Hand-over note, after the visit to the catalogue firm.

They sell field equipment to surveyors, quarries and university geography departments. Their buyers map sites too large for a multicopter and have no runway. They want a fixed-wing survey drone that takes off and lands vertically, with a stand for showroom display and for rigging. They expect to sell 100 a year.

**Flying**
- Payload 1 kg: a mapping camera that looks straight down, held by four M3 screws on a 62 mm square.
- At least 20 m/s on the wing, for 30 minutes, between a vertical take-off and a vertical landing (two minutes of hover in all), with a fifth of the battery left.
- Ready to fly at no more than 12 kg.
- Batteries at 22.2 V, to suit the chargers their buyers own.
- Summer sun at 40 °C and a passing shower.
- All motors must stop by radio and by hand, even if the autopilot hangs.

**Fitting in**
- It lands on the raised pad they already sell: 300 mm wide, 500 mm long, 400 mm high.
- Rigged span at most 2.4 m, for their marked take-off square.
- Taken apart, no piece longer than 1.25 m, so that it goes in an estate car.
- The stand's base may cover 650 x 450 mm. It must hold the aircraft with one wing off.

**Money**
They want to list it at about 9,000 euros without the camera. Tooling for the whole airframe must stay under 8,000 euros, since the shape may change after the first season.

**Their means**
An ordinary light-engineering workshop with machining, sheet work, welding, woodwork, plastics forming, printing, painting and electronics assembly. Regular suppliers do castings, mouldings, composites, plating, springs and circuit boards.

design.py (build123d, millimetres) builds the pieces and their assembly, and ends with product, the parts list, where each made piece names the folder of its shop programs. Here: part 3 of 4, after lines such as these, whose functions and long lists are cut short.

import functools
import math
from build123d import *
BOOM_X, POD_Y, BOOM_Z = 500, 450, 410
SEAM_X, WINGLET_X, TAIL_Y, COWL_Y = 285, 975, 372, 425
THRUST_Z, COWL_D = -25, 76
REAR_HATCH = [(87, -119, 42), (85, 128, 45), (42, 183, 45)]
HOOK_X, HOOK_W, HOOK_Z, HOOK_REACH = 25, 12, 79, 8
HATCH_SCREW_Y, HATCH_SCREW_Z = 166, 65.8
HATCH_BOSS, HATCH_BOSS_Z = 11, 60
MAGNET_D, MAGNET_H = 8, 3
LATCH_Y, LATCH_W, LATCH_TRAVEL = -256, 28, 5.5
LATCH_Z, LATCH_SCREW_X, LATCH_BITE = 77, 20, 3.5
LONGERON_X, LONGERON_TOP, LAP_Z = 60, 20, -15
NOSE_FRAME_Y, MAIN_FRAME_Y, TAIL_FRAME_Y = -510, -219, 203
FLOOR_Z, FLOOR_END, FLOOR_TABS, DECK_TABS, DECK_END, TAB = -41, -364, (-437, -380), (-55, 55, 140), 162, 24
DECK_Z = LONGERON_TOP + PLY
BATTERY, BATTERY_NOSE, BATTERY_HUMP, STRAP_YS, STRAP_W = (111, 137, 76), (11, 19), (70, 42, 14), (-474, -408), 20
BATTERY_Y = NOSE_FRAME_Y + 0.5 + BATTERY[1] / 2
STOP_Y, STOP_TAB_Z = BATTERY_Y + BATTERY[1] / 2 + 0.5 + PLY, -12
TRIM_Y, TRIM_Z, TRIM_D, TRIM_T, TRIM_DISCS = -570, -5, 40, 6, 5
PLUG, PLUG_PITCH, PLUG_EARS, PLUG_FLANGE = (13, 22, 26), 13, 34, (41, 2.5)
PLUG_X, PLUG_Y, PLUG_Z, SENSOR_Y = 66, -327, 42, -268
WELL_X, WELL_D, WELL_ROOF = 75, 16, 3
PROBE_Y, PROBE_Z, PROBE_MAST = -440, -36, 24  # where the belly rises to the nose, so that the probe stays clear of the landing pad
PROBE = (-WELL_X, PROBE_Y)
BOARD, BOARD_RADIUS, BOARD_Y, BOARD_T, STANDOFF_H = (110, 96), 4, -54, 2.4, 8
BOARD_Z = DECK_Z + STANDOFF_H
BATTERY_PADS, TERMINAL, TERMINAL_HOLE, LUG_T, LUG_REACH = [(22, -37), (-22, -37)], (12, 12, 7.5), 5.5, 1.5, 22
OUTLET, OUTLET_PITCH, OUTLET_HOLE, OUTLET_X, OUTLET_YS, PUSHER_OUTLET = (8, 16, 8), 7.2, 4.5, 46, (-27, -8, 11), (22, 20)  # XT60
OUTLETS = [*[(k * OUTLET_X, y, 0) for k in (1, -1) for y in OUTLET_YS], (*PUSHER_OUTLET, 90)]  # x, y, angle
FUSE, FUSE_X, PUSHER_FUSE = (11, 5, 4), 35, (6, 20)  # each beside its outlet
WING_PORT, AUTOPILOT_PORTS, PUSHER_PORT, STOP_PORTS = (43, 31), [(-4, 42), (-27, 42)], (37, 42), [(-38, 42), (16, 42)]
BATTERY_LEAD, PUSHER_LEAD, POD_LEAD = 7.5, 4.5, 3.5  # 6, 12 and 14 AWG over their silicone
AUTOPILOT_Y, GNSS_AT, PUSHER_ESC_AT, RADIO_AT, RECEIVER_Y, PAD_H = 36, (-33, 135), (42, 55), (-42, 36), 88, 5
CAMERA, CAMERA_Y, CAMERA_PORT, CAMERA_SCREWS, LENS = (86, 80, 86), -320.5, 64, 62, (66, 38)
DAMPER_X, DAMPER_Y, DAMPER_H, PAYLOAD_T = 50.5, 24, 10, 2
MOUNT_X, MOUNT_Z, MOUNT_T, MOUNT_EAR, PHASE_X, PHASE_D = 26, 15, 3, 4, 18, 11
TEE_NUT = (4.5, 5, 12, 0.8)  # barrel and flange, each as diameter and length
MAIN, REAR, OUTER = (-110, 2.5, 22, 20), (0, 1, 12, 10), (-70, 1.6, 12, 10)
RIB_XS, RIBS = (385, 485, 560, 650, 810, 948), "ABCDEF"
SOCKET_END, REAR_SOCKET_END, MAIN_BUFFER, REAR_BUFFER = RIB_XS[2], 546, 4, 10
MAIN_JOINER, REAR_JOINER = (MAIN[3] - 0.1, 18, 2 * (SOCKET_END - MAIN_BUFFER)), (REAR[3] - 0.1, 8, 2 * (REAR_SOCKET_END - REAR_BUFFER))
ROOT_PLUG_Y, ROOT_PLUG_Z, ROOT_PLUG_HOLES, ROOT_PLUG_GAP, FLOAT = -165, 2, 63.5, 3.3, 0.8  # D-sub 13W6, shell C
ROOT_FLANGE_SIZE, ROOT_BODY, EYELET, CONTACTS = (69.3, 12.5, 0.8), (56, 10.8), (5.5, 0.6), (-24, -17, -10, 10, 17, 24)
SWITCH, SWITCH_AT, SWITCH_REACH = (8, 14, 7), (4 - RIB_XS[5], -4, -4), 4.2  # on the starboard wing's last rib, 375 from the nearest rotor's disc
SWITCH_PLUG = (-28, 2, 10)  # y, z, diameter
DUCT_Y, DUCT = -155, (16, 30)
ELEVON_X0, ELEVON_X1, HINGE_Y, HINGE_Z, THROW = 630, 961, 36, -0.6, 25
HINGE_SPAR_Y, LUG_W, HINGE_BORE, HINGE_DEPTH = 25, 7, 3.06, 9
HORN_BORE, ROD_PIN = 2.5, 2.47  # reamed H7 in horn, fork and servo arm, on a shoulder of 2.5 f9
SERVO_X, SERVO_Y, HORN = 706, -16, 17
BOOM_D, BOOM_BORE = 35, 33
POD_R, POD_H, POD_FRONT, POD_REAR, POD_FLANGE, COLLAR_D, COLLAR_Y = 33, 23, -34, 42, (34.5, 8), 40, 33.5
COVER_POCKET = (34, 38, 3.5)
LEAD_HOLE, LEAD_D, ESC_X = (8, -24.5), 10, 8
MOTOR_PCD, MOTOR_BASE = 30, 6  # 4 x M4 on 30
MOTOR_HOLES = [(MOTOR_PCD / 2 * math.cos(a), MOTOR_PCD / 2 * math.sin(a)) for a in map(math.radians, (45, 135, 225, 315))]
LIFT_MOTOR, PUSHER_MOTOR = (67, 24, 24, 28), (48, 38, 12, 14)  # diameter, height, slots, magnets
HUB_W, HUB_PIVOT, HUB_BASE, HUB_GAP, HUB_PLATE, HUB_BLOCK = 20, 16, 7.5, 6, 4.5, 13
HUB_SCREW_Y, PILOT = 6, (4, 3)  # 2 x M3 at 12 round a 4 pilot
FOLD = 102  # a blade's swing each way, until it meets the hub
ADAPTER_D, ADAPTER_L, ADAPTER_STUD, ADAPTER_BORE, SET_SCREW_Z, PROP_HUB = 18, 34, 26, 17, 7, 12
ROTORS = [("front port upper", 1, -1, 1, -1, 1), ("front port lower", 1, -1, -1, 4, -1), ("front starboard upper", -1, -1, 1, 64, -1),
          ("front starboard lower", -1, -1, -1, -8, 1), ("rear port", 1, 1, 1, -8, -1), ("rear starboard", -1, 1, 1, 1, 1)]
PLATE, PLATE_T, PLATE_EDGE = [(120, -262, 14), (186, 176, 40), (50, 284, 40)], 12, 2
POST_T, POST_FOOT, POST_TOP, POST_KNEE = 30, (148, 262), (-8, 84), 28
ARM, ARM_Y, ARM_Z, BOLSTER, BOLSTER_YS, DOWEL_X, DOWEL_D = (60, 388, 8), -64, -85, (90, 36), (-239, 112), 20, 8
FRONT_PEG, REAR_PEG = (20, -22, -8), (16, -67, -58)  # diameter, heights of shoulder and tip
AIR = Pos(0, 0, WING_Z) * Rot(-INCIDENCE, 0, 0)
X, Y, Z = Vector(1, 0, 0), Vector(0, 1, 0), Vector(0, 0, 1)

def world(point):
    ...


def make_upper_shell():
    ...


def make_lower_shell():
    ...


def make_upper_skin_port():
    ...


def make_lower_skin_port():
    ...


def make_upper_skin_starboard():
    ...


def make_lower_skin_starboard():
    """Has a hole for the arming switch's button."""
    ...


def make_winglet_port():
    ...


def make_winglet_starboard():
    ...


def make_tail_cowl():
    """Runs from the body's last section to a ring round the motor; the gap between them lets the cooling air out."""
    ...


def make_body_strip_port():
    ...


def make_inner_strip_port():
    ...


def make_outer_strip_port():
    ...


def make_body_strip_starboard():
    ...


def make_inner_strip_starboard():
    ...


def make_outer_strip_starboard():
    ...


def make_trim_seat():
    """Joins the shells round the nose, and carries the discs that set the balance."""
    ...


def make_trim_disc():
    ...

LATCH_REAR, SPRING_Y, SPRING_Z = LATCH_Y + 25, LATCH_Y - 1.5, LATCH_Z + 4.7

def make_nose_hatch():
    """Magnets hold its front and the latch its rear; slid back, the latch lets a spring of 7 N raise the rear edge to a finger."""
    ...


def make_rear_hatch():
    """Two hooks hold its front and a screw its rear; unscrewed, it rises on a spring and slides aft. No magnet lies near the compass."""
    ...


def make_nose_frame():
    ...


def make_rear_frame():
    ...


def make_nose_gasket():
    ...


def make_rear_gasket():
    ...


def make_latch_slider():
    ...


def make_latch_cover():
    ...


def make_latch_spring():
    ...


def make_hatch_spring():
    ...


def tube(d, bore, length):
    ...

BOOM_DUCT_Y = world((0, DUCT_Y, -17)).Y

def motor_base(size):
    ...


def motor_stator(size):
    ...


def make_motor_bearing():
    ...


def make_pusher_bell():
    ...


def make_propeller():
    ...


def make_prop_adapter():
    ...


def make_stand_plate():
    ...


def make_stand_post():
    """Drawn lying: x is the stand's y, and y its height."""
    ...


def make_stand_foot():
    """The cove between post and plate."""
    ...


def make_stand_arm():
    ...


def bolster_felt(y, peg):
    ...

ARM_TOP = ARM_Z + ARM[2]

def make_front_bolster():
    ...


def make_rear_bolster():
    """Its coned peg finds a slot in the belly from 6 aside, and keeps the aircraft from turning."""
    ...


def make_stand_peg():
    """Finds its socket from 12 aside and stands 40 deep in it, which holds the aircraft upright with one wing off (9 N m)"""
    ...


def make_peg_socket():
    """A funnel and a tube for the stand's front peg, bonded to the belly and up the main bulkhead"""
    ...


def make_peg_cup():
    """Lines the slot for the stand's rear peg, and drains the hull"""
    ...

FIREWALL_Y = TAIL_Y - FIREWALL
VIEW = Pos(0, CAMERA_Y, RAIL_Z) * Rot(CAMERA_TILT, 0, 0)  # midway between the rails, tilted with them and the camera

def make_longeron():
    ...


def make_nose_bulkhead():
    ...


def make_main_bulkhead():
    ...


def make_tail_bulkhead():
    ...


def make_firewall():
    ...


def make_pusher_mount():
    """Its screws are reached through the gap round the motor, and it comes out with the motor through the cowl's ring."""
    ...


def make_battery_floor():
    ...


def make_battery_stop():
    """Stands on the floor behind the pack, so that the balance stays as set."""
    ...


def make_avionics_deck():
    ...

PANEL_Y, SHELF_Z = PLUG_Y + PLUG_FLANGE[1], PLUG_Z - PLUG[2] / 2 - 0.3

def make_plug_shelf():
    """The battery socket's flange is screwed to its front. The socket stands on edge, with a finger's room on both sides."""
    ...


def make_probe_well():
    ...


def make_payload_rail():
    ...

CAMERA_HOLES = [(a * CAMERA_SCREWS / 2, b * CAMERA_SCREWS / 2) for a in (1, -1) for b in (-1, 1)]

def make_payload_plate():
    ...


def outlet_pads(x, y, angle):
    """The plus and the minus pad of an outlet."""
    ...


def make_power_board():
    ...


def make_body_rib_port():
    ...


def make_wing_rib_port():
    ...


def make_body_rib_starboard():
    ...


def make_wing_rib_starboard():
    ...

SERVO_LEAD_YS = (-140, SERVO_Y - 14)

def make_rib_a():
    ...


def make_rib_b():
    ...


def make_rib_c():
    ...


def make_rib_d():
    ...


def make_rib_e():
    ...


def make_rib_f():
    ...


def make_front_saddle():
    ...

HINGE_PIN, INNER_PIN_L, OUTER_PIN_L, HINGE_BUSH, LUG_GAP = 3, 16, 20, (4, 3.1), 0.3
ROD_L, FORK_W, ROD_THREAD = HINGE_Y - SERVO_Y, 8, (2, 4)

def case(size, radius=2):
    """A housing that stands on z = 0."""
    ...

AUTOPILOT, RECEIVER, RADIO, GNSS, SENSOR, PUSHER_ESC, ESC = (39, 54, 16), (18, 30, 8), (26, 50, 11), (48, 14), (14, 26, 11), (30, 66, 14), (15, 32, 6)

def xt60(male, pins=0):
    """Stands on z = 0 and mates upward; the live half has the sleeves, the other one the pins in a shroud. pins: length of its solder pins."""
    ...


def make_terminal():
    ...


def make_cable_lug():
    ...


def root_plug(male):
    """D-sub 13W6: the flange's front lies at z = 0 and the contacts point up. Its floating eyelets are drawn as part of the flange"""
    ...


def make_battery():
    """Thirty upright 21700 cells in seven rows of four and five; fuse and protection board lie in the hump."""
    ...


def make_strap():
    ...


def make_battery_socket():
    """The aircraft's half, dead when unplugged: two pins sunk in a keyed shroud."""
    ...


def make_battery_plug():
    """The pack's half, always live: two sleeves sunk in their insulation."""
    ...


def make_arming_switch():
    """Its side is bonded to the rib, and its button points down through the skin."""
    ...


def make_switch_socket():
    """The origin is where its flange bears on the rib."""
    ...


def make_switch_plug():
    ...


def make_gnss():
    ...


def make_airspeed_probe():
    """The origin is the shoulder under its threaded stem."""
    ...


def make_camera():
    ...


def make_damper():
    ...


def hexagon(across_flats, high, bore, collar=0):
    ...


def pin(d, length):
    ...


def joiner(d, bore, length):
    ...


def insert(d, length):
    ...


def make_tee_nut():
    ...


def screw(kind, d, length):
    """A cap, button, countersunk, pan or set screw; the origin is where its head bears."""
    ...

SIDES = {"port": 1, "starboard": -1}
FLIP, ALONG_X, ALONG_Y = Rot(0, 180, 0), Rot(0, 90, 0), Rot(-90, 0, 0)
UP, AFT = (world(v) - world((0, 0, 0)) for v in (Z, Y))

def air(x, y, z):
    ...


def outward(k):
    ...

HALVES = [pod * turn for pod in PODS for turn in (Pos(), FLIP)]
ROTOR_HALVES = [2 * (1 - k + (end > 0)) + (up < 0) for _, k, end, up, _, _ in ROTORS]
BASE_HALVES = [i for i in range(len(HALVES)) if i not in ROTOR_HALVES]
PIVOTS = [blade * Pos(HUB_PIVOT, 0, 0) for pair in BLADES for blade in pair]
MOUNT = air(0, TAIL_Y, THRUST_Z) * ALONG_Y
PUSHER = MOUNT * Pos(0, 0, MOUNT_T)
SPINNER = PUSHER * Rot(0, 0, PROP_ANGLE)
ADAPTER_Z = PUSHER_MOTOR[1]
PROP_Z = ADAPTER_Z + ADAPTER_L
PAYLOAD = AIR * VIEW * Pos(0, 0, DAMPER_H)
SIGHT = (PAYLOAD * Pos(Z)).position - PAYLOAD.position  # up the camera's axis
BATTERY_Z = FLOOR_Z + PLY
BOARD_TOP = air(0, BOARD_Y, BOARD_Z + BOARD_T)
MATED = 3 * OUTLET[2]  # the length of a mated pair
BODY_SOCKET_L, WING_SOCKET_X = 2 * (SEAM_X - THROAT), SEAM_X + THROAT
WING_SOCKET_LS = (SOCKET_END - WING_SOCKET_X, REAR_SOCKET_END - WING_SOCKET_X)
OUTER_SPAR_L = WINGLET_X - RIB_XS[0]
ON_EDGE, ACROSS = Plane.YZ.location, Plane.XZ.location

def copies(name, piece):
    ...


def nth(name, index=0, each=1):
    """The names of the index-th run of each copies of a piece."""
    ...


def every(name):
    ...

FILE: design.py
# Electrics
# 22.2 V rail: 6S 25 Ah pack (300 A) with its fuse > anti-spark plug > Hall current sensor > two screw terminals on the power board, on 6 AWG
#   silicone wire; 75 A in hover, 30 A on the wing, 266 A for seconds with all seven motors at their peak.
#   Six lift motors, 36 A peak each: a 45 A controller behind the pod's cover, three phase leads. Each has its own fuse and XT60 outlet (60 A both), its own
#   14 AWG pair and two 40 A contacts in the root plug, and an XT60 plug at the controller.
#   Pusher, 50 A peak: an 80 A controller on the avionics deck, an 80 A fuse, an XT60 outlet, a 12 AWG pair, three phase leads.
# 7.4 V rail, 3 A, from the board's U2: both servos (1.3 A stalled), through the seven-core looms and the root plugs.
# 5 V rail, 3 A, from the board's U1, on two contacts of 2 A a pole: the autopilot, which feeds satellite receiver, radios, airspeed probe, current sensor and camera.
# Signals: nine outputs of the autopilot run over the board and the looms. Each controller's input is opto-isolated and has a twisted
#   pair with a signal ground; the servos have a ground of their own. No motor has a brake or encoder.
# Stop: the seven motor signals pass the board's gate U3, which only the latched arming switch and the receiver's run channel together open.
#   Either, or a broken lead, stops all motors without the autopilot and leaves the elevons working; pulling the plug cuts the rail.
# Heat: air enters under the nose, passes pack, board and pusher controller, and leaves round the pusher motor; the pod covers cool the rest.
# The grey signal leads have several cores, with supply and return, and are drawn as one
# Leads are drawn taut and without their signal plugs. Each has 40 to spare at a plug, servo, pod cover, camera or pusher, and is tied to the frame.
# The arming switch's lead has 300 to spare at its plug, which goes in before the wing slides 271 over the main joiner

RED, BLACK, GREY, BLUE = "red rubber", "black rubber", "grey rubber", "blue rubber"


def cable(d, finish, corners, place=AIR):
    """A lead along straight runs, bent at each corner as gently as the runs allow."""
    points = [(place * Pos(c)).position for c in corners]
    ways = [(b - a).normalized() for a, b in zip(points, points[1:])]
    runs = [(b - a).length for a, b in zip(points, points[1:])]
    needs = [0, *[math.tan(math.radians(a.get_angle(b)) / 2) for a, b in zip(ways, ways[1:])], 0]
    through = [(points[0], ways[0])]
    for k in range(1, len(points) - 1):
        radius = min(8 * d, *[runs[n] / (needs[n] + needs[n + 1] + 1e-9) for n in (k - 1, k)])
        through += [(points[k] - ways[k - 1] * radius * needs[k], ways[k - 1]), (points[k] + ways[k] * radius * needs[k], ways[k])]
    through.append((points[-1], ways[-1]))
    through = [b for a, b in zip([None, *through], through) if a is None or (a[0] - b[0]).length > 0.5]
    return {"d": d, "finish": finish, "through": [["airframe", [round(v, 2) for v in at], [round(v, 3) for v in way]] for at, way in through]}


def bundle(d):
    """Three leads of diameter d that lie together: their offsets and colours."""
    return [(0.6 * d * math.cos(a), 0.6 * d * math.sin(a), finish) for a, finish in zip(map(math.radians, (180, 60, -60)), (RED, BLACK, BLUE))]


def from_board(x, y, rise, start=0):
    return [(x, y + BOARD_Y, BOARD_Z + BOARD_T + start), (x, y + BOARD_Y, BOARD_Z + BOARD_T + start + rise)]


def wing_cables(k):
    def side(corners):
        return [(k * x, y, z) for x, y, z in corners]

    def in_boom(x, y, z):
        return tuple((AIR.inverse() * Pos(BOOM_X + x, y, BOOM_Z + z)).position)
    inner, outer, face, found = SEAM_X - ROOT_PLUG_GAP - 14, SEAM_X + ROOT_PLUG_GAP + 14, POD_Y - POD_FRONT + COVER_POCKET[2] - ESC[2], []
    # Each controller as its end of the boom, its side in the pod, and the lanes of its pair and its signal lead in the duct
    for n, (end, esc, lane, signal) in enumerate(((-1, 1, -10, -2), (-1, -1, -5.5, 0.5), (1, 1, 7, 3))):
        terminal = k * end * -ESC_X * esc
        for m, (pad, way, finish) in enumerate(zip(outlet_pads(OUTLET_X, OUTLET_YS[n], 0), (-1, 1), (RED, BLACK))):
            contact, (top, bend) = CONTACTS[2 * n + m], from_board(*pad, 11, MATED)
            y, duct, dx, z, pole = ROOT_PLUG_Y + contact, DUCT_Y + lane, 1.7 + 2.2 * way, 3.5 + 2.2 * way, way * esc * OUTLET_PITCH / 2
            found.append(cable(POD_LEAD, finish, side([top, bend, (69, bend[1], bend[2]), (72, bend[1], 30), (112 + contact, -96, 24), (150 + contact, y, 14), (200, y, ROOT_PLUG_Z), (inner, y, ROOT_PLUG_Z)])))
            clear = [in_boom(8 * way, BOOM_DUCT_Y + 24, -3), in_boom(8 * way, 60, -3)] if end > 0 else [in_boom(dx, BOOM_DUCT_Y - 40, 6 * esc)]
            found.append(cable(POD_LEAD, finish, side([(outer, y, ROOT_PLUG_Z), (outer + 12, y, ROOT_PLUG_Z), (RIB_XS[0] - 15, duct, z), (BOOM_X + dx, duct, z),
                                                       in_boom(dx, BOOM_DUCT_Y + lane, -3 if end > 0 else 6 * esc), *clear, in_boom(terminal, end * (POD_Y - 60), pole), in_boom(terminal, end * (face - MATED), pole)])))
        y = ROOT_PLUG_Y + 2.5 * (n - 1)
        found.append(cable(2, GREY, side([(outer, y, 0), (outer + 20, y, 0), (RIB_XS[0] - 15, DUCT_Y + signal, -1), (BOOM_X, DUCT_Y + signal, -1), in_boom(0, BOOM_DUCT_Y + signal, -10),
                                          in_boom(terminal, BOOM_DUCT_Y + 22 * end, -10), in_boom(terminal, end * (POD_Y - 18), -10), in_boom(terminal, end * POD_Y, -12 * esc), in_boom(terminal, end * face, -12 * esc)])))
    found.append(cable(4.5, GREY, side([*from_board(*WING_PORT, 20), (72, WING_PORT[1] + BOARD_Y, 50), (160, -80, 22), (178, -125, 19), (215, ROOT_PLUG_Y, 10), (240, ROOT_PLUG_Y, ROOT_PLUG_Z), (inner, ROOT_PLUG_Y, ROOT_PLUG_Z)])))
    for n, finish in ((-1.3, BLACK), (0, RED), (1.3, GREY)):
        x, (front, rear) = 600 - n, (y + n for y in SERVO_LEAD_YS)
        found.append(cable(1.2, finish, side([(outer, ROOT_PLUG_Y + n, 4), (outer + 8, ROOT_PLUG_Y + n, 4), (outer + 24, ROOT_PLUG_Y + n, 13), (RIB_XS[0] - 34, front, 12),
                                              (RIB_XS[0] - 14, front - 1, 2), (x, front, 2), (x, OUTER[0] - 25, 11), (x, OUTER[0] + 14, 10.5), (x, rear, HINGE_Z), (SERVO_X - 38, rear, HINGE_Z)])))
    return found


def pod_cables():
    return [cable(3.5, finish, [(LEAD_HOLE[0] + dx, LEAD_HOLE[1] + dy, z) for z in (14, POD_H + 8)], HALVES[i]) for i in ROTOR_HALVES for dx, dy, finish in bundle(3.5)]

def body_cables():
    (esc_x, esc_y), esc_z, pilot_z = PUSHER_ESC_AT, DECK_Z + PUSHER_ESC[2] / 2, DECK_Z + PAD_H
    front, rear, half = AUTOPILOT_Y - AUTOPILOT[1] / 2, AUTOPILOT_Y + AUTOPILOT[1] / 2, AUTOPILOT[0] / 2
    plus, minus, top = PLUG_Z - PLUG_PITCH / 2, PLUG_Z + PLUG_PITCH / 2, pilot_z + AUTOPILOT[2]
    hump_y, hump_z, plug_y, socket_y = BATTERY_Y + BATTERY_HUMP[1] / 2, BATTERY_Z + BATTERY[2] + BATTERY_HUMP[2] / 2, PLUG_Y - PLUG[1], PLUG_Y + PLUG[1]
    lug_y, lug_z = BOARD_Y + BATTERY_PADS[0][1] - LUG_REACH, BOARD_Z + BOARD_T + TERMINAL[2] + 4
    found = [cable(BATTERY_LEAD, RED, [(29, hump_y, hump_z), (29, hump_y + 12, hump_z), (PLUG_X, plug_y - 28, 42), (PLUG_X, plug_y - 7, plus), (PLUG_X, plug_y, plus)]),
             cable(BATTERY_LEAD, BLACK, [(18, hump_y, hump_z), (18, hump_y + 15, hump_z), (PLUG_X, plug_y - 16, minus + 2), (PLUG_X, plug_y, minus)]),
             cable(BATTERY_LEAD, RED, [(PLUG_X, socket_y, plus), (PLUG_X, SENSOR_Y - SENSOR[1] / 2, plus)]),
             cable(BATTERY_LEAD, RED, [(PLUG_X, SENSOR_Y + SENSOR[1] / 2, plus), (PLUG_X, MAIN_FRAME_Y + 35, plus), (BATTERY_PADS[0][0], lug_y - 20, lug_z), (BATTERY_PADS[0][0], lug_y, lug_z)]),
             cable(BATTERY_LEAD, BLACK, [(PLUG_X, socket_y, minus), (PLUG_X, MAIN_FRAME_Y + 16, minus), (BATTERY_PADS[1][0], lug_y - 30, lug_z), (BATTERY_PADS[1][0], lug_y, lug_z)])]
    for pad, lane, finish in zip(outlet_pads(*OUTLETS[-1]), (esc_x - 6, esc_x + 1), (RED, BLACK)):
        start, bend = from_board(*pad, 15, MATED)
        found.append(cable(PUSHER_LEAD, finish, [start, bend, (lane, -3, bend[2] - 3), (lane, 4, esc_z), (lane, esc_y - PUSHER_ESC[1] / 2, esc_z)]))
    found.append(cable(2, GREY, [*from_board(*PUSHER_PORT, 14), (esc_x + 8, -8, 47), (esc_x + 8, 8, esc_z), (esc_x + 8, esc_y - PUSHER_ESC[1] / 2, esc_z)]))
    for dx, dz, finish in bundle(PUSHER_LEAD):
        found.append(cable(PUSHER_LEAD, finish, [(esc_x + dx, esc_y + PUSHER_ESC[1] / 2, esc_z + dz), (esc_x + dx, esc_y + 60, esc_z + dz), (esc_x + dx, TAIL_FRAME_Y - 15, 36 + dz), (esc_x + dx, TAIL_FRAME_Y + 15, 36 + dz),
                                                 (PHASE_X + dx, FIREWALL_Y - 18, THRUST_Z + 1.2 * dz), (PHASE_X + dx, TAIL_Y + MOUNT_T, THRUST_Z + dz)]))
    found += [cable(3, GREY, [*from_board(x, y, 22), (-6 - 9 * n, front + 6, BOARD_Z + BOARD_T + 22), (-6 - 9 * n, front + 6, top)]) for n, (x, y) in enumerate(AUTOPILOT_PORTS)]
    found += [cable(3, GREY, [(-15, rear, pilot_z + 4), (-15, rear + 8, pilot_z + 4), (GNSS_AT[0], GNSS_AT[1] - 36, pilot_z + 2), (GNSS_AT[0], GNSS_AT[1] - GNSS[0] / 2, pilot_z + 2)]),
              cable(2, GREY, [(-half, AUTOPILOT_Y, pilot_z + 2), (RADIO_AT[0] + RADIO[0] / 2, AUTOPILOT_Y, pilot_z + 2)]),
              cable(2, GREY, [(0, rear, pilot_z + 1.5), (0, RECEIVER_Y - RECEIVER[1] / 2, pilot_z + 1.5)]),
              cable(2, GREY, [*from_board(*STOP_PORTS[1], 18), (half + 3, front + 6, 51), (half + 3, RECEIVER_Y - 18, 48), (half + 3, RECEIVER_Y, pilot_z), (RECEIVER[0] / 2, RECEIVER_Y, pilot_z)])]
    over = 66  # the height at which the leads from the nose cross the board

    def to_autopilot(n, *corners):
        x = -4 - 3 * n
        return cable(2, GREY, [*corners, (x, -130, over), (x, front, over), (4 - 5 * n, AUTOPILOT_Y + 14, over - 6), (4 - 5 * n, AUTOPILOT_Y + 14, top)])

    def from_well(k, y, z, x):
        return [(k * WELL_X, y, z), (k * WELL_X, y, -8), (k * 96, MAIN_FRAME_Y - 16, -2), (k * 96, MAIN_FRAME_Y + 16, -2), (k * 75, -190, -12), (x, -190, -12), (x, -175, 60)]
    y, z, _ = SWITCH_PLUG
    return found + [to_autopilot(0, tuple((VIEW * Pos(-4, CAMERA[1] / 2, 86)).position), (-4, MAIN_FRAME_Y + 16, 62)),
                    to_autopilot(1, (PLUG_X - SENSOR[0] / 2, SENSOR_Y, plus), (35, SENSOR_Y, plus), (-7, MAIN_FRAME_Y - 16, 52), (-7, MAIN_FRAME_Y + 16, 54)),
                    to_autopilot(2, *from_well(-1, PROBE_Y, PROBE_Z + 8, -24)),
                    # From the board to the arming switch's socket, and from its plug along the starboard wing to the switch
                    cable(2, GREY, [*from_board(*STOP_PORTS[0], 20), (-66, -12, 42), (-130, -20, 14), (-220, y, z), (12 - SEAM_X, y, z)]),
                    cable(2, GREY, [(-SEAM_X - 13.5, y, z), (-SEAM_X - 40, y, z), (15 - RIB_XS[0], -48, 1.5), (-880, -48, 1.5), (-915, SWITCH_AT[1], -0.5),
                                    (SWITCH_AT[0] + SWITCH[0] / 2, SWITCH_AT[1], -0.5)])]


# Pieces

PAINT, DARK, ANODISED, NYLON, BIRCH, CARBON = "#9ba1a4 paint", "#1d1e20 paint", "#1a1a1c anodised aluminium", "#2a2b2d plastic", "birch", "#262729 plastic"
ALLOY = "aluminium 6061-T6"


def made(material, finish, *names):
    return {name: {"folder": name.lower().replace(" ", "_"), "material": material, "finish": finish} for name in names}


def handed(*names):
    return [f"{name} {side}" for name in names for side in SIDES]


def unit(name, finish, grams, **more):
    return {"bought": name, "finish": finish, "grams": grams, **more}


def carbon(d, bore, length, note=""):
    return unit(f"roll-wrapped carbon tube {d:g} x {bore:g} x {length:g}{note}", CARBON, round(math.pi / 4 * (d * d - bore * bore) * length * 1.55e-3), material="carbon fibre")


def standard(name, finish="blackened steel"):
    return {"bought": name, "finish": finish}


def tapped(d, pitch, places, z0, z1):
    return [{"male": False, "d": d, "pitch": pitch, "from": [x, y, z0], "to": [x, y, z1]} for x, y in places]


LIFT = "brushless outrunner motor 6007, 320 rpm/V, 22.2 V 800 W"
CRUISE = "brushless outrunner motor 4215, 400 rpm/V, 22.2 V 1100 W"
ROTOR = "balanced carbon folding propeller 20 x 6.5 in on an aluminium hub, sold in right- and left-hand pairs"
SERVO = "digital wing servo 30 x 10 x 35, 7.4 V, 1.05 N m, steel gears, with arm"
BASE_THREADS = tapped(4, 0.7, MOTOR_HOLES, 0, MOTOR_BASE)

PIECES = {
    **made(ALLOY, DARK, "Stand plate", "Stand post", "Stand arm"),
    **made("mild steel S235", "zinc steel", "Trim disc"),
    **made("PA12", DARK, "Stand foot", "Front bolster", "Rear bolster", "Tail cowl", "Pod base"),
    **made("ASA", PAINT, "Upper shell", "Lower shell", *handed("Upper skin", "Lower skin")),
    **made("PA12", PAINT, "Nose hatch", "Rear hatch", *handed("Winglet", "Elevon", "Servo cover")),
    **made("PA12", NYLON, "Nose frame", "Rear frame", "Latch slider", "Plug shelf", "Probe well", "Pushrod", "Inner lug", "Outer lug", "Trim seat", "Peg socket", "Peg cup",
           *handed("Body rib", "Wing rib", "Servo frame", "Cable duct", "Body strip", "Inner strip", "Outer strip")),
    **made("acetal (POM)", NYLON, "Latch cover"),
    **made("stainless steel 304", "stainless steel", "Latch spring", "Hatch spring"),
    **made("plywood", BIRCH, "Longeron", "Nose bulkhead", "Main bulkhead", "Tail bulkhead", "Firewall", "Battery floor", "Battery stop", "Avionics deck", "Hinge spar", *[f"Rib {c}" for c in RIBS]),
    **made(ALLOY, ANODISED, "Pod half", "Pod cover", "Clamp cap", "Front saddle", "Rear saddle", "Boom bush", "Prop adapter", "Stand peg"),
    **made(ALLOY, "aluminium", "Payload rail", "Payload plate", "Pusher mount"),
    **made("FR4", "green", "Power board"),
    "Boom": carbon(BOOM_D, BOOM_BORE, 2 * POD_Y, ", drilled to order"),
    "Main joiner": carbon(*MAIN_JOINER, ", ground to size, ends chamfered"),
    "Rear joiner": carbon(*REAR_JOINER, ", ground to size, ends chamfered"),
    "Body main socket": carbon(*MAIN[2:], BODY_SOCKET_L),
    "Body rear socket": carbon(*REAR[2:], BODY_SOCKET_L),
    "Wing main socket": carbon(*MAIN[2:], WING_SOCKET_LS[0]),
    "Wing rear socket": carbon(*REAR[2:], WING_SOCKET_LS[1]),
    "Main buffer": unit("closed-cell foam disc 20 x 4", "black foam", 0.2, material="foam"),
    "Rear buffer": unit("closed-cell foam plug 10 x 10", "black foam", 0.1, material="foam"),
    "Outer spar": carbon(*OUTER[2:], OUTER_SPAR_L),
    "Lift motor base": unit(LIFT, ANODISED, 22, threads=BASE_THREADS),
    "Lift motor stator": unit(LIFT, "copper", 82),
    "Lift motor bearing": unit(LIFT, "steel", 3),
    "Lift motor bell": unit(LIFT, ANODISED, 60, threads=tapped(3, 0.5, [(0, -HUB_SCREW_Y), (0, HUB_SCREW_Y)], LIFT_MOTOR[1], LIFT_MOTOR[1] - 8)),
    "Pusher base": unit(CRUISE, ANODISED, 24, threads=BASE_THREADS),
    "Pusher stator": unit(CRUISE, "copper", 100),
    "Pusher bearing": unit(CRUISE, "steel", 3),
    "Pusher bell": unit(CRUISE, ANODISED, 70),
    "Propeller": unit("carbon pusher propeller 14 x 10 in, bore 8", CARBON, 32, material="carbon fibre"),
    "Hub base": unit(ROTOR, ANODISED, 17, threads=tapped(4, 0.7, [(-HUB_PIVOT, 0), (HUB_PIVOT, 0)], HUB_BASE, 0)),
    "Hub plate": unit(ROTOR, ANODISED, 8),
    "Blade CCW": unit(ROTOR, "#77797b plastic", 15, material="carbon fibre"),
    "Blade CW": unit(ROTOR, "#77797b plastic", 15, material="carbon fibre"),
    "Blade bolt": unit(ROTOR, "stainless steel", 2, threads=[{"male": True, "d": 4, "pitch": 0.7, "from": [0, 0, -3], "to": [0, 0, -16]}]),
    "Blade bush": unit(ROTOR, "stainless steel", 0.7),
    "Blade shim": unit(ROTOR, "black plastic", 0.1, material="acetal (POM)"),
    "Blade spring": unit(ROTOR, "stainless steel", 0.2),  # a wave spring, 1.5 high when free, drawn as a plain ring
    "Lift controller": unit("brushless speed controller 22.2 V 45 A with opto-isolated input and XT60 inlet", "black plastic", 15),
    "Controller plug": unit("XT60 cable socket, 60 A", "yellow plastic", 3.5),
    "Outlet": unit("XT60 board socket, 60 A", "yellow plastic", 3.5),
    "Outlet plug": unit("XT60 cable plug, 60 A", "yellow plastic", 3.5),
    "Lift fuse": unit("surface-mount fuse 60 A, for 22.2 V battery circuits", "white plastic", 1),
    "Pusher fuse": unit("surface-mount fuse 80 A, for 22.2 V battery circuits", "white plastic", 1),
    "Battery terminal": unit("solder-in screw terminal M5, tinned brass, 300 A", "tin", 7, material="brass C360", threads=tapped(5, 0.8, [(0, 0)], TERMINAL[2], 0.3)),
    "Cable lug": unit("crimped copper lug for 6 AWG and M5, with a sleeve", "tin", 5, material="copper"),
    "Grommet": unit("rubber grommet, bore 8, for a hole of 10", "black rubber", 0.3, material="rubber"),
    "Pusher controller": unit("brushless speed controller 22.2 V 80 A with heat sink", "black plastic", 55),
    "Servo case": unit(SERVO, "#a02020 anodised aluminium", 26),
    "Servo output": unit(SERVO, "aluminium", 2),
    "Battery": unit("lithium-ion battery pack 6S5P 22.2 V 25 Ah, 300 A, with 300 A fuse, protection board and thermistor", "#20262e plastic", 2300),
    "Battery strap": unit("hook-and-loop strap 20 wide", "red fabric", 6, material="fabric"),
    "Battery socket": unit("two-pole panel inlet, shrouded 8 mm pins, 150 A, 300 A for 30 s", "yellow plastic", 18),
    "Battery plug": unit("two-pole anti-spark battery plug, insulated 8 mm sleeves, 150 A, 300 A for 30 s", "yellow plastic", 18),
    "Current sensor": unit("Hall current sensor 300 A, 5 V", "black plastic", 12),
    "Arming switch": unit("flat latching push button, sealed, 5 V", "red plastic", 2),
    "Switch socket": unit("two-pole panel socket with latch, 10 mm, 5 V", "black plastic", 2),
    "Switch plug": unit("two-pole cable plug with latch, 10 mm, 5 V", "black plastic", 2),
    "Panel nut": unit("panel nut M7 x 0.75", "zinc steel", 1, threads=tapped(7, 0.75, [(0, 0)], 0, 2)),
    "Autopilot": unit("autopilot 5 V 2 W with gyroscopes, accelerometers and barometer", "#30343a plastic", 40),
    "Gel pad": unit("self-adhesive damping pad 12 x 12 x 5", "#3a9a50 rubber", 1, material="rubber"),
    "Satellite receiver": unit("GNSS receiver with compass, 5 V", "white plastic", 32),
    "Radio receiver": unit("2.4 GHz control receiver with chip antenna and a switched channel, 5 V", "black plastic", 6),
    "Telemetry radio": unit("868 MHz telemetry radio with built-in antenna, 5 V", "#2050a0 plastic", 22),
    "Airspeed probe": unit("pitot-static probe with pressure sensor and M7 stem, 5 V", "aluminium", 12, threads=[{"male": True, "d": 7, "pitch": 0.75, "from": [0, 0, 8], "to": [0, 0, 0]}]),
    "Camera": unit("mapping camera with lens, 5 V 6 W", "black plastic", 900, threads=tapped(3, 0.5, CAMERA_HOLES, 0, 6)),
    "Payload damper": unit("rubber bobbin mount 10 x 10, M3 female ends", "black rubber", 2, threads=tapped(3, 0.5, [(0, 0)], 0, 4.7) + tapped(3, 0.5, [(0, 0)], DAMPER_H, DAMPER_H - 4.7)),
    "Standoff": unit("hexagon spacer M3 x 8, tapped through", "brass", 1, threads=tapped(3, 0.5, [(0, 0)], 0, STANDOFF_H)),
    "Tee nut": unit("pronged tee nut M3 x 5", "zinc steel", 1.3, threads=tapped(3, 0.5, [(0, 0)], -TEE_NUT[3], TEE_NUT[1])),
    "Root socket": unit("D-sub 13W6 socket on floating eyelets, six power contacts of 40 A", "zinc steel", 22),
    "Root plug": unit("D-sub 13W6 plug on floating eyelets, six power contacts of 40 A", "zinc steel", 21),
    "Hinge bush": unit(f"brass tube 4 x 0.45, cut to {LUG_W}", "brass", 0.3, material="brass C260"),
    "Inner pin": unit(f"stainless clevis pin ISO 2341 A {HINGE_PIN} x {INNER_PIN_L}", "stainless steel", 1),
    "Nose gasket": unit("self-adhesive soft foam sealing tape 3 x 3, 7 kPa at 30%", "black foam", 1, material="foam"),
    "Rear gasket": unit("self-adhesive soft foam sealing tape 3 x 3, 7 kPa at 30%, rear length", "black foam", 1, material="foam"),
    "Front felt": unit("self-adhesive felt strip 32 x 2.5", "black felt", 2, material="felt"),
    "Rear felt": unit("self-adhesive felt strip 32 x 2.5, rear length", "black felt", 2, material="felt"),
    # Screws in metal threads without a lock nut take medium thread-locker, which is not listed
    "Frame magnet": standard("MAGNET 8x3", "nickel"),
    "Hatch magnet": standard("MAGNET 8x3", "nickel"),
    "Stand screw": standard("ISO10642 M8x30"),
    "Arm screw": standard("ISO10642 M8x25"),
    "Rail screw": standard("ISO7380 M3x10"),
    "Rail nut": standard("ISO10511 M3", "zinc steel"),
    "Payload screw": standard("ISO7380 M3x6"),
    "Board screw": standard("ISO7380 M3x6"),
    "Latch screw": standard("TAPPING 2.9x9.5", "stainless steel"),
    "Socket screw": standard("TAPPING 2.9x9.5", "stainless steel"),
    "Terminal screw": standard("ISO7380 M5x8", "stainless steel"),
    "Hatch screw": standard("ISO7380 M4x12", "stainless steel"),
    "Hatch insert": standard("INSERT M4x6", "brass"),
    "Trim screw": standard("ISO4762 M6x40"),
    "Trim insert": standard("INSERT M6x10", "brass"),
    "Plug screw": standard("TAPPING 2.2x9.5", "stainless steel"),
    "Winglet screw": standard("TAPPING 2.2x6.5", "stainless steel"),
    "Servo screw": standard("TAPPING 2.2x6.5", "stainless steel"),
    "Bay screw": standard("TAPPING 2.2x6.5", "stainless steel"),
    "Pusher screw": standard("ISO10642 M4x8"),
    "Mount screw": standard("ISO7380 M3x10"),
    "Set screw": standard("ISO4026 M4x6"),
    "Prop washer": standard("ISO7089 M8"),
    "Prop nut": standard("ISO7040 M8"),
    "Lock insert": standard("INSERT M4x6", "brass"),
    "Lock screw": standard("ISO10642 M4x12", "stainless steel"),
    "Outer pin": standard("ISO2338 3x20", "stainless steel"),
    "Rod screw": unit(f"stainless shoulder screw {HORN_BORE} f9 x {FORK_W}, M2 x {ROD_THREAD[1]}", "stainless steel", 0.6,
                      threads=[{"male": True, "d": 2, "pitch": 0.4, "from": [0, 0, -FORK_W], "to": [0, 0, -FORK_W - ROD_THREAD[1]]}]),
    "Rod nut": standard("ISO10511 M2", "stainless steel"),
    "Ear insert": standard("INSERT M3x6", "brass"),
    "Ear washer": standard("ISO7089 M3", "stainless steel"),
    "Base insert": standard("INSERT M2.5x4", "brass"),
    "Pod pin": standard("ISO2338 4x40", "stainless steel"),
    "Boom bolt": standard("ISO7380 M5x45"),
    "Ear screw": standard("ISO4762 M3x30"),
    "Clamp screw": standard("ISO4762 M3x16"),
    "Motor screw": standard("ISO7380 M4x8"),
    "Cover screw": standard("ISO7380 M2.5x10", "stainless steel"),
    "Hub screw": standard("ISO10642 M3x25", "stainless steel"),
}

STAND = ["Stand plate", "Stand post", "Stand foot", "Stand arm", "Stand peg", "Front bolster", "Rear bolster", "Front felt", "Rear felt", "Stand screw", "Arm screw"]
HUB_FITTINGS = ["Blade bolt", "Blade bush", "Blade shim", "Blade spring"]


def blades(n):
    sense = ROTORS[n][5]
    return nth("Blade CCW" if sense > 0 else "Blade CW", sum(r[5] == sense for r in ROTORS[:n]), 2)


def bodies():
    moving = {f"{r[0]} rotor": [*nth("Lift motor bell", n), *nth("Hub base", n), *nth("Hub plate", n), *[copy for name in ("Hub screw", *HUB_FITTINGS) for copy in nth(name, n, 2)]]
              for n, r in enumerate(ROTORS)}
    moving |= {f"{r[0]} blade {k + 1}": [blade] for n, r in enumerate(ROTORS) for k, blade in enumerate(blades(n))}
    moving["pusher"] = ["Pusher bell-1", "Prop adapter-1", "Set screw-1", "Propeller-1", "Prop washer-1", "Prop nut-1"]
    for w, side in enumerate(SIDES):
        moving |= {f"{side} servo arm": nth("Servo output", w), f"{side} pushrod": [*nth("Pushrod", w), *nth("Rod screw", w, 2), *nth("Rod nut", w, 2)],
                   f"{side} elevon": [f"Elevon {side}-1", *nth("Inner pin", w)]}
    moving |= {"latch": ["Latch slider-1"], "nose hatch": ["Nose hatch-1", *every("Hatch magnet")]}
    taken = {copy for group in moving.values() for copy in group}
    return {"stand": [copy for name in STAND for copy in every(name)],
            "airframe": [copy for name in PIECES if name not in STAND for copy in every(name) if copy not in taken], **moving}


def joins():
    # "glue" is methacrylate adhesive on the airframe. Under felts, gaskets, pads, modules and controllers it is adhesive tape,
    # and a dab of silicone at the grommets and the hatch springs, so that these peel off
    def glue(first, *others):
        return [[first, other, "glue"] for other in others]
    shells = ["Upper shell-1", "Lower shell-1"]
    inserts = [*[(copy, f"Pod base-{n // 2 + 1}") for n, copy in enumerate(every("Base insert"))], *zip(every("Ear insert"), every("Pod base")),
               ("Hatch insert-1", "Rear frame-1"), ("Trim insert-1", "Trim seat-1")]
    plugs = [("Battery plug-1", "Battery socket-1"), ("Switch plug-1", "Switch socket-1"), *zip(every("Outlet plug"), every("Outlet")), *zip(every("Controller plug"), every("Lift controller"))]
    found = [*glue("Stand plate-1", "Stand foot-1"), *glue("Stand arm-1", "Front bolster-1", "Rear bolster-1"),
             *glue("Front bolster-1", "Front felt-1"), *glue("Rear bolster-1", "Rear felt-1"),
             *glue("Lower shell-1", "Upper shell-1", *every("Longeron"), "Firewall-1", "Probe well-1", "Peg socket-1", "Peg cup-1"),
             *glue("Rib F-2", "Arming switch-1"), *glue("Body rib starboard-1", "Switch socket-1"),
             *glue("Main bulkhead-1", "Peg socket-1"), *glue("Upper shell-1", "Nose frame-1", "Rear frame-1"), *glue("Firewall-1", "Tail cowl-1"),
             *[[nut, "Firewall-1", "press"] for nut in every("Tee nut")],  # held by their prongs
             *[[*pair, "press"] for pair in inserts],  # knurled and set hot
             *glue("Nose frame-1", "Nose gasket-1", "Hatch spring-1", *every("Frame magnet")), *glue("Rear frame-1", "Rear gasket-1", "Hatch spring-2"),
             *glue("Nose hatch-1", *every("Hatch magnet")),
             *glue("Avionics deck-1", *every("Gel pad"), "Satellite receiver-1", "Radio receiver-1", "Telemetry radio-1", "Pusher controller-1"), *glue("Autopilot-1", *every("Gel pad")),
             *glue("Longeron-1", "Plug shelf-1"), *glue("Plug shelf-1", "Current sensor-1"),
             *[[copy, "Power board-1", "solder"] for copy in every("Outlet") + every("Battery terminal") + every("Lift fuse") + every("Pusher fuse")],
             *[[*pair, "press"] for pair in plugs],  # plugged in by hand and held by their sprung contacts
             *[[strap, other, "tie"] for strap in every("Battery strap") for other in ("Battery-1", "Battery floor-1")]]  # drawn tight and closed by hook and loop
    for name in shells:
        found += glue(name, "Main bulkhead-1", "Tail bulkhead-1", "Trim seat-1", *[f"{piece}-1" for piece in handed("Body rib", "Body strip")])
    for name in every("Longeron"):
        found += glue(name, "Battery floor-1", "Battery stop-1", "Avionics deck-1", "Nose bulkhead-1", "Main bulkhead-1", "Tail bulkhead-1", "Firewall-1", "Body main socket-1", "Body rear socket-1")
    for w, side in enumerate(SIDES):
        def own(name):
            return f"{name} {side}-1" if f"{name} {side}" in PIECES else f"{name}-{w + 1}"
        ribs = [own(f"Rib {c}") for c in RIBS]
        inside = [own("Wing rib"), *ribs, own("Hinge spar"), own("Inner strip"), own("Outer strip")]
        # The outer spar is bonded in the three ribs at the boom and slides in the others and the winglet, as the skins grow in the sun
        found += [*glue(own("Body rib"), "Body main socket-1", "Body rear socket-1"), [own("Lock insert"), own("Wing rib"), "press"],
                  *glue(own("Upper skin"), *inside), *glue(own("Lower skin"), own("Upper skin"), *inside, own("Servo frame"), own("Cable duct")),
                  *glue(own("Wing main socket"), own("Wing rib"), *ribs[:2], own("Front saddle"), own("Main buffer")),
                  *glue(own("Wing rear socket"), own("Wing rib"), *ribs[:2], own("Rear saddle"), own("Rear buffer")),
                  *glue(own("Outer spar"), *ribs[:3]), *glue(own("Boom"), *nth("Boom bush", w, 4), *nth("Pod pin", w, 2)),
                  *glue(own("Hinge spar"), own("Inner lug"), own("Outer lug")), *glue(own("Elevon"), own("Inner pin")),
                  *[[own(lug), bush, "glue"] for lug, bush in zip(("Inner lug", "Outer lug"), nth("Hinge bush", w, 2))], *glue(own("Outer pin"), f"Hinge bush-{2 * w + 2}")]
    for n, i in enumerate(ROTOR_HALVES):
        found += [*glue(f"Pod cover-{i // 2 + 1}", f"Lift controller-{n + 1}"), *glue(f"Pod half-{n + 1}", f"Grommet-{n + 1}")]
    return found


def put(names, way=None, travel=40):
    names = [names] if isinstance(names, str) else list(names)
    return {"put": names, **({"from": [round(v, 5) for v in way], "travel": travel} if way else {})}


def group(name, parts, way, travel):
    return [{"group": name, "steps": parts}, put("@" + name, way, travel)]


def pod_order(n):
    end, found = Y * (1 if n % 2 else -1), []
    rotors = [r for r, i in enumerate(ROTOR_HALVES) if i // 2 == n]
    for i, way in ((2 * n, Z), (2 * n + 1, -Z)):
        if i in ROTOR_HALVES:
            r = ROTOR_HALVES.index(i)
            motor = [*nth("Lift motor base", r), *nth("Lift motor stator", r), *nth("Lift motor bearing", r, 2), *nth("Lift motor bell", r)]
            found += group(f"pod half {i + 1}", [put(nth("Pod half", r)), put(nth("Grommet", r), -way), put(motor, way), put(nth("Motor screw", r, 4), -way)], way, 50)
        else:
            b = BASE_HALVES.index(i)
            base = [put(nth("Pod base", b)), put(nth("Base insert", b, 2), end, 15), put(nth("Ear insert", b), -way, 15)]
            found += [put(nth("Clamp cap", b), way), *group(f"pod half {i + 1}", base, way, 50), put(nth("Ear washer", b), way)]
    for i, way in ((2 * n, Z), (2 * n + 1, -Z)):
        found.append(put([*nth("Ear screw", i), *nth("Clamp screw", i)], way, 60))
    cover = [put(nth("Pod cover", n)), *[put([f"{name}-{r + 1}" for r in rotors], -end, 20) for name in ("Lift controller", "Controller plug")]]
    found += [*group(f"pod cover {n + 1}", cover, end, 40), put(nth("Cover screw", n, 4), end, 20)]
    return found


def rotor_order(r):
    way = Z * ROTORS[r][3]
    return [put([*nth("Hub base", r), *nth("Hub plate", r), *blades(r), *[copy for name in HUB_FITTINGS for copy in nth(name, r, 2)]], way), put(nth("Hub screw", r, 2), way)]


def wing_order(w, side):
    def own(name):
        return f"{name} {side}-1" if f"{name} {side}" in PIECES else f"{name}-{w + 1}"
    out = X * SIDES[side]
    root = [put(own("Wing rib")), put(own("Lock insert"), UP, 20), put(own("Root plug"), -out), put(nth("Plug screw", 2 + w, 2), -out)]
    frame = [put(own("Rib A")), put([own("Wing main socket"), own("Wing rear socket")], out, 200), put(own("Rib B"), out, 100), put([own("Front saddle"), own("Rear saddle")], out, 100),
             put([own("Main buffer"), own("Rear buffer")], out, 15), put(own("Rib C"), out), put(own("Outer spar"), out, 200), put(own("Rib D"), out, 350), put(own("Rib E"), out, 200), put(own("Rib F"), out),
             *([put("Arming switch-1", -out)] if side == "starboard" else []), *group(f"{side} wing root", root, -out, 30)]
    elevon = [put(own("Hinge spar")), put([own("Inner lug"), own("Outer lug")], AFT), put(nth("Hinge bush", w, 2), out, 15), put(own("Elevon"), AFT), put(own("Inner pin"), -out, 20)]
    servo = [put(own("Servo cover")), put([own("Servo case"), own("Servo output")], UP), put(nth("Servo screw", w, 2), out, 7)]
    boom = [put(own("Boom")), put(nth("Boom bush", w, 4), -Z, 45), put(nth("Pod pin", w, 2), Z, 50), *pod_order(2 * w), *pod_order(2 * w + 1)]
    return [put(own("Lower skin")), put([own("Cable duct"), own("Servo frame"), own("Inner strip"), own("Outer strip")], UP),
            *group(f"{side} wing frame", frame, UP, 60), *group(f"{side} elevon set", elevon, UP, 50),
            put(own("Upper skin"), UP, 50), put(own("Outer pin"), out, 30), put(own("Winglet"), out), put(own("Winglet screw"), -UP, 15),
            *group(f"{side} servo set", servo, -UP, 30), put(nth("Bay screw", w, 4), -UP, 15),
            put(own("Pushrod"), -UP, 20), put(nth("Rod screw", w, 2), out, 15), put(nth("Rod nut", w, 2), -out, 10), *group(f"{side} boom", boom, -Z, 120), put(nth("Boom bolt", w, 4), -Z, 60),
            *[step for r, rotor in enumerate(ROTORS) if rotor[1] == SIDES[side] for step in rotor_order(r)]]


def equipment():
    """What goes into the closed hull, through its hatches and its tail, and comes out the same way."""
    payload = [put("Payload plate-1"), put("Camera-1", SIGHT, 70), put(nth("Payload screw", 0, 4), -SIGHT, 15)]
    pusher = [put("Pusher mount-1"), put(["Pusher base-1", "Pusher stator-1", *every("Pusher bearing"), "Pusher bell-1"], AFT), put(every("Pusher screw"), -AFT),
              put("Prop adapter-1", AFT), put("Set screw-1", (SPINNER * Pos(X)).position - SPINNER.position, 15)]
    board = [put("Power board-1"), put(every("Outlet") + every("Battery terminal") + every("Lift fuse") + every("Pusher fuse"), UP, 20)]
    return [put("Airspeed probe-1", -UP, 60), put("Panel nut-1", UP, 160),
            *group("board set", board, UP, 100), put(nth("Board screw", 1, 4), UP, 100), put(every("Outlet plug"), UP, 100),
            {"put": every("Cable lug"), "path": [list(UP * 18), list(AFT * 12), list(UP * 70)]}, put(every("Terminal screw"), UP, 100),
            *[{"put": [disc], "path": [list(AFT * (NOSE_FRAME_Y - TRIM_Y + 15)), list(UP * 100)]} for disc in every("Trim disc")],
            {"put": ["Trim screw-1"], "path": [list(AFT * 80), list(UP * 100)]},
            put([*every("Gel pad"), "Satellite receiver-1", "Radio receiver-1", "Telemetry radio-1", "Pusher controller-1"], UP, 100), put("Autopilot-1", UP, 100),
            *group("payload", payload, SIGHT, 170), put(nth("Payload screw", 1, 4), SIGHT, 140),
            *group("pusher set", pusher, AFT, 70), put(every("Mount screw"), AFT, 70),
            put("Propeller-1", AFT), put("Prop washer-1", AFT), put("Prop nut-1", AFT)]


def order():
    deck = [put("Avionics deck-1"), put(every("Standoff"), UP), put(nth("Board screw", 0, 4), -UP)]
    panel = [put("Plug shelf-1"), put("Current sensor-1", UP), put("Battery socket-1", -AFT, 30), put(every("Socket screw"), -AFT, 15)]
    frame = [put("Battery floor-1"), put("Battery stop-1", UP)]
    for w, (side, k) in enumerate(SIDES.items()):
        frame += group(f"{side} longeron", [put(nth("Longeron", w)), put(nth("Payload rail", w), X * -k), put(nth("Rail screw", w, 2), X * -k), put(nth("Rail nut", w, 2), X * k),
                                            put(nth("Payload damper", w, 2), SIGHT, 20), put(nth("Payload screw", 4 + w, 2), -SIGHT, 15)], X * k, 30)
    frame += [put(["Nose bulkhead-1", "Main bulkhead-1", "Tail bulkhead-1"], UP, 120), put(["Body main socket-1", "Body rear socket-1"], X, 400),
              *group("deck", deck, UP, 80), *group("plug set", panel, X, 40), *group("firewall", [put("Firewall-1"), put(every("Tee nut"), -AFT)], AFT, 30)]
    for w, (side, k) in enumerate(SIDES.items()):
        frame += group(f"{side} body root", [put(f"Body rib {side}-1"), put(nth("Root socket", w), X * k), put(nth("Plug screw", w, 2), X * k),
                                                    *([put("Switch socket-1", X * k)] if k < 0 else [])], X * k, 40)
    latch = [put("Latch slider-1"), put("Latch spring-1", AFT, 30)]
    top = [put("Nose frame-1"), put([*every("Frame magnet"), "Nose gasket-1", "Hatch spring-1"], UP), *group("latch set", latch, -UP, 30), put("Latch cover-1", -UP), put(every("Latch screw"), -UP)]
    rear = [put("Rear frame-1"), put(["Hatch insert-1", "Rear gasket-1", "Hatch spring-2"], UP)]
    roof = [put("Upper shell-1"), *group("nose seat", top, -UP, 110), *group("rear seat", rear, -UP, 110)]
    # The spar sockets of body and wings are bonded with the joiners lying in them, so that they line up
    aircraft = [put("Lower shell-1"), put(["Probe well-1", "Peg cup-1", "Body strip port-1", "Body strip starboard-1"], UP, 80),
                *group("trim set", [put("Trim seat-1"), put("Trim insert-1", AFT, 15)], UP, 80), *group("body frame", frame, UP, 120), put("Peg socket-1", UP, 150),
                *group("roof", roof, UP, 110), put("Tail cowl-1", AFT, 70),
                *equipment(), put(["Main joiner-1", "Rear joiner-1"], X, 900), put("Switch plug-1", -X)]
    for w, (side, k) in enumerate(SIDES.items()):
        aircraft += group(f"{side} wing", wing_order(w, side), X * k, 300)
    aircraft += [put(every("Lock screw"), UP, 20), put("Battery-1", UP, 150), {"put": every("Battery strap"), "in_place": "tied"}, {"put": ["Battery plug-1"], "path": [list(AFT * -15), list(UP * 90)]},
                 {"put": ["Rear hatch-1"], "turn": {"at": list(world((0, REAR_HATCH[0][1], HOOK_Z + 10))), "axis": list(X), "angle": 2}, "path": [list(AFT * (HOOK_REACH + 1)), list(UP * 60)]},
                 put("Hatch screw-1", UP, 20), {"group": "nose lid", "steps": [put("Nose hatch-1"), put(every("Hatch magnet"), -UP)]},
                 {**put("@nose lid", UP, 100), "aside": {"Latch slider-1": list(AFT * LATCH_TRAVEL)}}]
    post = [put("Stand post-1"), put("Stand foot-1", -Z), put("Stand plate-1", -Z), put(every("Stand screw"), -Z)]
    return [*group("stand base", post, Z, 40), put("Stand arm-1", UP), put(nth("Arm screw", 0, 2), UP), put(["Front bolster-1", "Rear bolster-1"], UP), put(["Front felt-1", "Rear felt-1"], UP),
            put("Stand peg-1", UP), put("Arm screw-3", -UP), *group("aircraft", aircraft, UP, 150)]


def hinge(name, on, moves, at, axis, **more):
    return {"name": name, "type": "hinge", "on": on, "moves": moves, "at": list(at), "axis": list(axis), **more}


def slide(name, moves, at, axis, travel, on="airframe", **more):
    return {"name": name, "type": "slide", "on": on, "moves": moves, "at": list(world(at)), "axis": list(axis), "range": [0, travel], **more}


def elevon_joints(side, k):
    throw = {"range": [-THROW, THROW]}
    return [hinge(f"{side} servo", "airframe", f"{side} servo arm", world((k * SERVO_X, SERVO_Y, HINGE_Z)), X, **throw),
            hinge(f"{side} rod end", f"{side} servo arm", f"{side} pushrod", world((k * SERVO_X, SERVO_Y, HINGE_Z - HORN)), X, **throw),
            hinge(f"{side} elevon", "airframe", f"{side} elevon", world((k * (ELEVON_X0 + ELEVON_X1) / 2, HINGE_Y, HINGE_Z)), X, **throw)]


def folds():
    """Each blade folds on its bush against a wave spring, whose 44 N hold it with 0.1 N m; spinning swings it out."""
    return [hinge(f"{r[0]} blade {k + 1}", f"{r[0]} rotor", f"{r[0]} blade {k + 1}", PIVOTS[2 * n + k].position, Z, range=[-FOLD, FOLD], holds_by=[f"Blade spring-{2 * n + k + 1}", blade])
            for n, r in enumerate(ROTORS) for k, blade in enumerate(blades(n))]


def flight(seconds, height_mm, lift_turns, pusher_turns, port, starboard):
    return {"move": {"take-off": height_mm, **{f"{r[0]} rotor": 360 * lift_turns for r in ROTORS}, "pusher": 360 * pusher_turns, "port servo": port, "starboard servo": starboard},
            "seconds": seconds, "steady": True}


if __name__ == "__main__":
    button_m3, tapping, large_tapping, magnet, bearing = screw("button", 3, 6), screw("pan", 2.2, 6.5), screw("pan", 2.9, 9.5), pin(MAGNET_D, MAGNET_H), make_motor_bearing()
    assembly = Compound(children=[
        Pos() * make_stand_plate(),  # Stand plate-1
        Pos(-POST_T / 2, 0, PLATE_T) * ON_EDGE * make_stand_post(),  # Stand post-1
        Pos(0, sum(POST_FOOT) / 2, PLATE_T) * make_stand_foot(),  # Stand foot-1
        air(0, 0, ARM_Z) * make_stand_arm(),  # Stand arm-1
        air(0, BOLSTER_YS[0], ARM_TOP) * make_stand_peg(),  # Stand peg-1
        AIR * make_front_bolster(),  # Front bolster-1
        AIR * make_rear_bolster(),  # Rear bolster-1
        AIR * bolster_felt(BOLSTER_YS[0], FRONT_PEG),  # Front felt-1
        AIR * bolster_felt(BOLSTER_YS[1], REAR_PEG),  # Rear felt-1
        *copies("Stand screw", screw("countersunk", 8, 30)),  # Stand screw
        *copies("Arm screw", screw("countersunk", 8, 25)),  # Arm screw
        AIR * make_upper_shell(),  # Upper shell-1
        AIR * make_lower_shell(),  # Lower shell-1
        AIR * make_body_strip_port(),  # Body strip port-1
        AIR * make_body_strip_starboard(),  # Body strip starboard-1
        AIR * make_trim_seat(),  # Trim seat-1
        air(0, TRIM_Y, TRIM_Z) * ALONG_Y * insert(6, 10),  # Trim insert-1
        *copies("Trim disc", make_trim_disc()),  # Trim disc
        air(0, TRIM_Y + TRIM_DISCS * TRIM_T, TRIM_Z) * ALONG_Y * screw("cap", 6, 40),  # Trim screw-1
        AIR * make_peg_socket(),  # Peg socket-1
        AIR * make_peg_cup(),  # Peg cup-1
        AIR * make_tail_cowl(),  # Tail cowl-1
        AIR * make_nose_hatch(),  # Nose hatch-1
        AIR * make_rear_hatch(),  # Rear hatch-1
        AIR * make_nose_frame(),  # Nose frame-1
        AIR * make_rear_frame(),  # Rear frame-1
        AIR * make_nose_gasket(),  # Nose gasket-1
        AIR * make_rear_gasket(),  # Rear gasket-1
        *copies("Frame magnet", magnet),  # Frame magnet
        *copies("Hatch magnet", magnet),  # Hatch magnet
        *copies("Hatch spring", make_hatch_spring()),  # Hatch spring
        air(0, HATCH_SCREW_Y, HATCH_BOSS_Z) * insert(4, 6),  # Hatch insert-1
        air(0, HATCH_SCREW_Y, HATCH_SCREW_Z) * screw("button", 4, 12),  # Hatch screw-1
        AIR * make_latch_slider(),  # Latch slider-1
        air(0, SPRING_Y, SPRING_Z) * ALONG_Y * make_latch_spring(),  # Latch spring-1
        air(0, 0, LATCH_Z - 2) * make_latch_cover(),  # Latch cover-1
        *copies("Latch screw", large_tapping),  # Latch screw
        *copies("Longeron", make_longeron()),  # Longeron
        air(0, NOSE_FRAME_Y, 0) * ACROSS * make_nose_bulkhead(),  # Nose bulkhead-1
        air(0, MAIN_FRAME_Y, 0) * ACROSS * make_main_bulkhead(),  # Main bulkhead-1
        air(0, TAIL_FRAME_Y, 0) * ACROSS * make_tail_bulkhead(),  # Tail bulkhead-1
        air(0, TAIL_Y, 0) * ACROSS * make_firewall(),  # Firewall-1
        air(0, 0, FLOOR_Z) * make_battery_floor(),  # Battery floor-1
        air(0, STOP_Y, 0) * ACROSS * make_battery_stop(),  # Battery stop-1
        air(0, 0, LONGERON_TOP) * make_avionics_deck(),  # Avionics deck-1
        air(0, BATTERY_Y, BATTERY_Z) * make_battery(),  # Battery-1
        *copies("Battery strap", make_strap()),  # Battery strap
        AIR * make_plug_shelf(),  # Plug shelf-1

        air(PLUG_X, PLUG_Y, PLUG_Z) * make_battery_socket(),  # Battery socket-1
        *copies("Socket screw", large_tapping),  # Socket screw
        air(PLUG_X, PLUG_Y, PLUG_Z) * make_battery_plug(),  # Battery plug-1
        air(PLUG_X, SENSOR_Y, SHELF_Z) * case(SENSOR),  # Current sensor-1
        AIR * make_probe_well(),  # Probe well-1
        air(*SWITCH_AT) * make_arming_switch(),  # Arming switch-1
        air(-SEAM_X, *SWITCH_PLUG[:2]) * outward(-1) * make_switch_socket(),  # Switch socket-1
        air(-SEAM_X, *SWITCH_PLUG[:2]) * outward(-1) * make_switch_plug(),  # Switch plug-1
        *copies("Panel nut", hexagon(10, 2, 7)),  # Panel nut
        air(0, BOARD_Y, BOARD_Z) * make_power_board(),  # Power board-1
        *copies("Battery terminal", make_terminal()),  # Battery terminal
        *copies("Cable lug", make_cable_lug()),  # Cable lug
        *copies("Terminal screw", screw("button", 5, 8)),  # Terminal screw
        *copies("Lift fuse", case(FUSE, 0.5)),  # Lift fuse
        BOARD_TOP * Pos(*PUSHER_FUSE) * case(FUSE, 0.5),  # Pusher fuse-1
        *copies("Outlet", xt60(False, BOARD_T + 1)),  # Outlet
        *copies("Outlet plug", xt60(True)),  # Outlet plug
        *copies("Standoff", hexagon(5.5, STANDOFF_H, 3)),  # Standoff
        *copies("Board screw", button_m3),  # Board screw
        *copies("Gel pad", case((12, 12, PAD_H), 1)),  # Gel pad
        air(0, AUTOPILOT_Y, DECK_Z + PAD_H) * case(AUTOPILOT, 4),  # Autopilot-1
        air(*GNSS_AT, DECK_Z) * make_gnss(),  # Satellite receiver-1
        air(0, RECEIVER_Y, DECK_Z) * case(RECEIVER),  # Radio receiver-1
        air(*RADIO_AT, DECK_Z) * case(RADIO),  # Telemetry radio-1
        air(*PROBE, PROBE_Z) * make_airspeed_probe(),  # Airspeed probe-1
        *copies("Payload rail", make_payload_rail()),  # Payload rail
        *copies("Rail screw", screw("button", 3, 10)),  # Rail screw
        *copies("Rail nut", hexagon(5.5, 2.4, 3, 1.6)),  # Rail nut
        *copies("Payload damper", make_damper()),  # Payload damper
        PAYLOAD * make_payload_plate(),  # Payload plate-1
        PAYLOAD * Pos(0, 0, PAYLOAD_T) * make_camera(),  # Camera-1
        *copies("Payload screw", button_m3),  # Payload screw
        air(*PUSHER_ESC_AT, DECK_Z) * case(PUSHER_ESC, 3),  # Pusher controller-1
        MOUNT * make_pusher_mount(),  # Pusher mount-1
        PUSHER * motor_base(PUSHER_MOTOR),  # Pusher base-1
        PUSHER * motor_stator(PUSHER_MOTOR),  # Pusher stator-1
        *copies("Pusher bearing", bearing),  # Pusher bearing
        SPINNER * make_pusher_bell(),  # Pusher bell-1
        *copies("Pusher screw", screw("countersunk", 4, 8)),  # Pusher screw
        *copies("Mount screw", screw("button", 3, 10)),  # Mount screw
        *copies("Tee nut", make_tee_nut()),  # Tee nut
        SPINNER * Pos(0, 0, ADAPTER_Z) * make_prop_adapter(),  # Prop adapter-1
        SPINNER * Pos(8.5, 0, ADAPTER_Z + SET_SCREW_Z) * ALONG_X * screw("set", 4, 6),  # Set screw-1
        SPINNER * Pos(0, 0, PROP_Z + PROP_HUB / 2) * make_propeller(),  # Propeller-1
        SPINNER * Pos(0, 0, PROP_Z + PROP_HUB) * tube(16, 8.4, 1.6),  # Prop washer-1
        SPINNER * Pos(0, 0, PROP_Z + PROP_HUB + 1.6) * hexagon(13, 6.8, 8, 2.4),  # Prop nut-1
        air(-BODY_SOCKET_L / 2, *MAIN[:2]) * ALONG_X * tube(*MAIN[2:], BODY_SOCKET_L),  # Body main socket-1
        air(-BODY_SOCKET_L / 2, *REAR[:2]) * ALONG_X * tube(*REAR[2:], BODY_SOCKET_L),  # Body rear socket-1
        air(-MAIN_JOINER[2] / 2, *MAIN[:2]) * ALONG_X * joiner(*MAIN_JOINER),  # Main joiner-1
        air(-REAR_JOINER[2] / 2, *REAR[:2]) * ALONG_X * joiner(*REAR_JOINER),  # Rear joiner-1
        AIR * make_body_rib_port(),  # Body rib port-1
        AIR * make_body_rib_starboard(),  # Body rib starboard-1
        AIR * make_wing_rib_port(),  # Wing rib port-1
        AIR * make_wing_rib_starboard(),  # Wing rib starboard-1
        *copies("Root socket", root_plug(False)),  # Root socket
        *copies("Root plug", root_plug(True)),  # Root plug
        *copies("Plug screw", screw("pan", 2.2, 9.5)),  # Plug screw
        *copies("Lock insert", insert(4, 6)),  # Lock insert
        *copies("Lock screw", screw("countersunk", 4, 12)),  # Lock screw
        AIR * make_upper_skin_port(),  # Upper skin port-1
        AIR * make_upper_skin_starboard(),  # Upper skin starboard-1
        AIR * make_lower_skin_port(),  # Lower skin port-1
        AIR * make_lower_skin_starboard(),  # Lower skin starboard-1
        AIR * make_inner_strip_port(),  # Inner strip port-1
        AIR * make_inner_strip_starboard(),  # Inner strip starboard-1
        AIR * make_outer_strip_port(),  # Outer strip port-1
        AIR * make_outer_strip_starboard(),  # Outer strip starboard-1
        AIR * make_winglet_port(),  # Winglet port-1
        AIR * make_winglet_starboard(),  # Winglet starboard-1
        *copies("Winglet screw", tapping),  # Winglet screw
        *copies("Wing main socket", tube(*MAIN[2:], WING_SOCKET_LS[0])),  # Wing main socket
        *copies("Wing rear socket", tube(*REAR[2:], WING_SOCKET_LS[1])),  # Wing rear socket
        *copies("Main buffer", pin(MAIN[3] - 0.1, MAIN_BUFFER)),  # Main buffer
        *copies("Rear buffer", pin(REAR[3] - 0.1, REAR_BUFFER)),  # Rear buffer
        *copies("Outer spar", tube(*OUTER[2:], OUTER_SPAR_L)),  # Outer spar
        *copies("Rib A", make_rib_a()),  # Rib A
        *copies("Rib B", make_rib_b()),  # Rib B
        *copies("Rib C", make_rib_c()),  # Rib C
        *copies("Rib D", make_rib_d()),  # Rib D
        *copies("Rib E", make_rib_e()),  # Rib E
        *copies("Rib F", make_rib_f()),  # Rib F
        *copies("Front saddle", make_front_saddle()),  # Front saddle
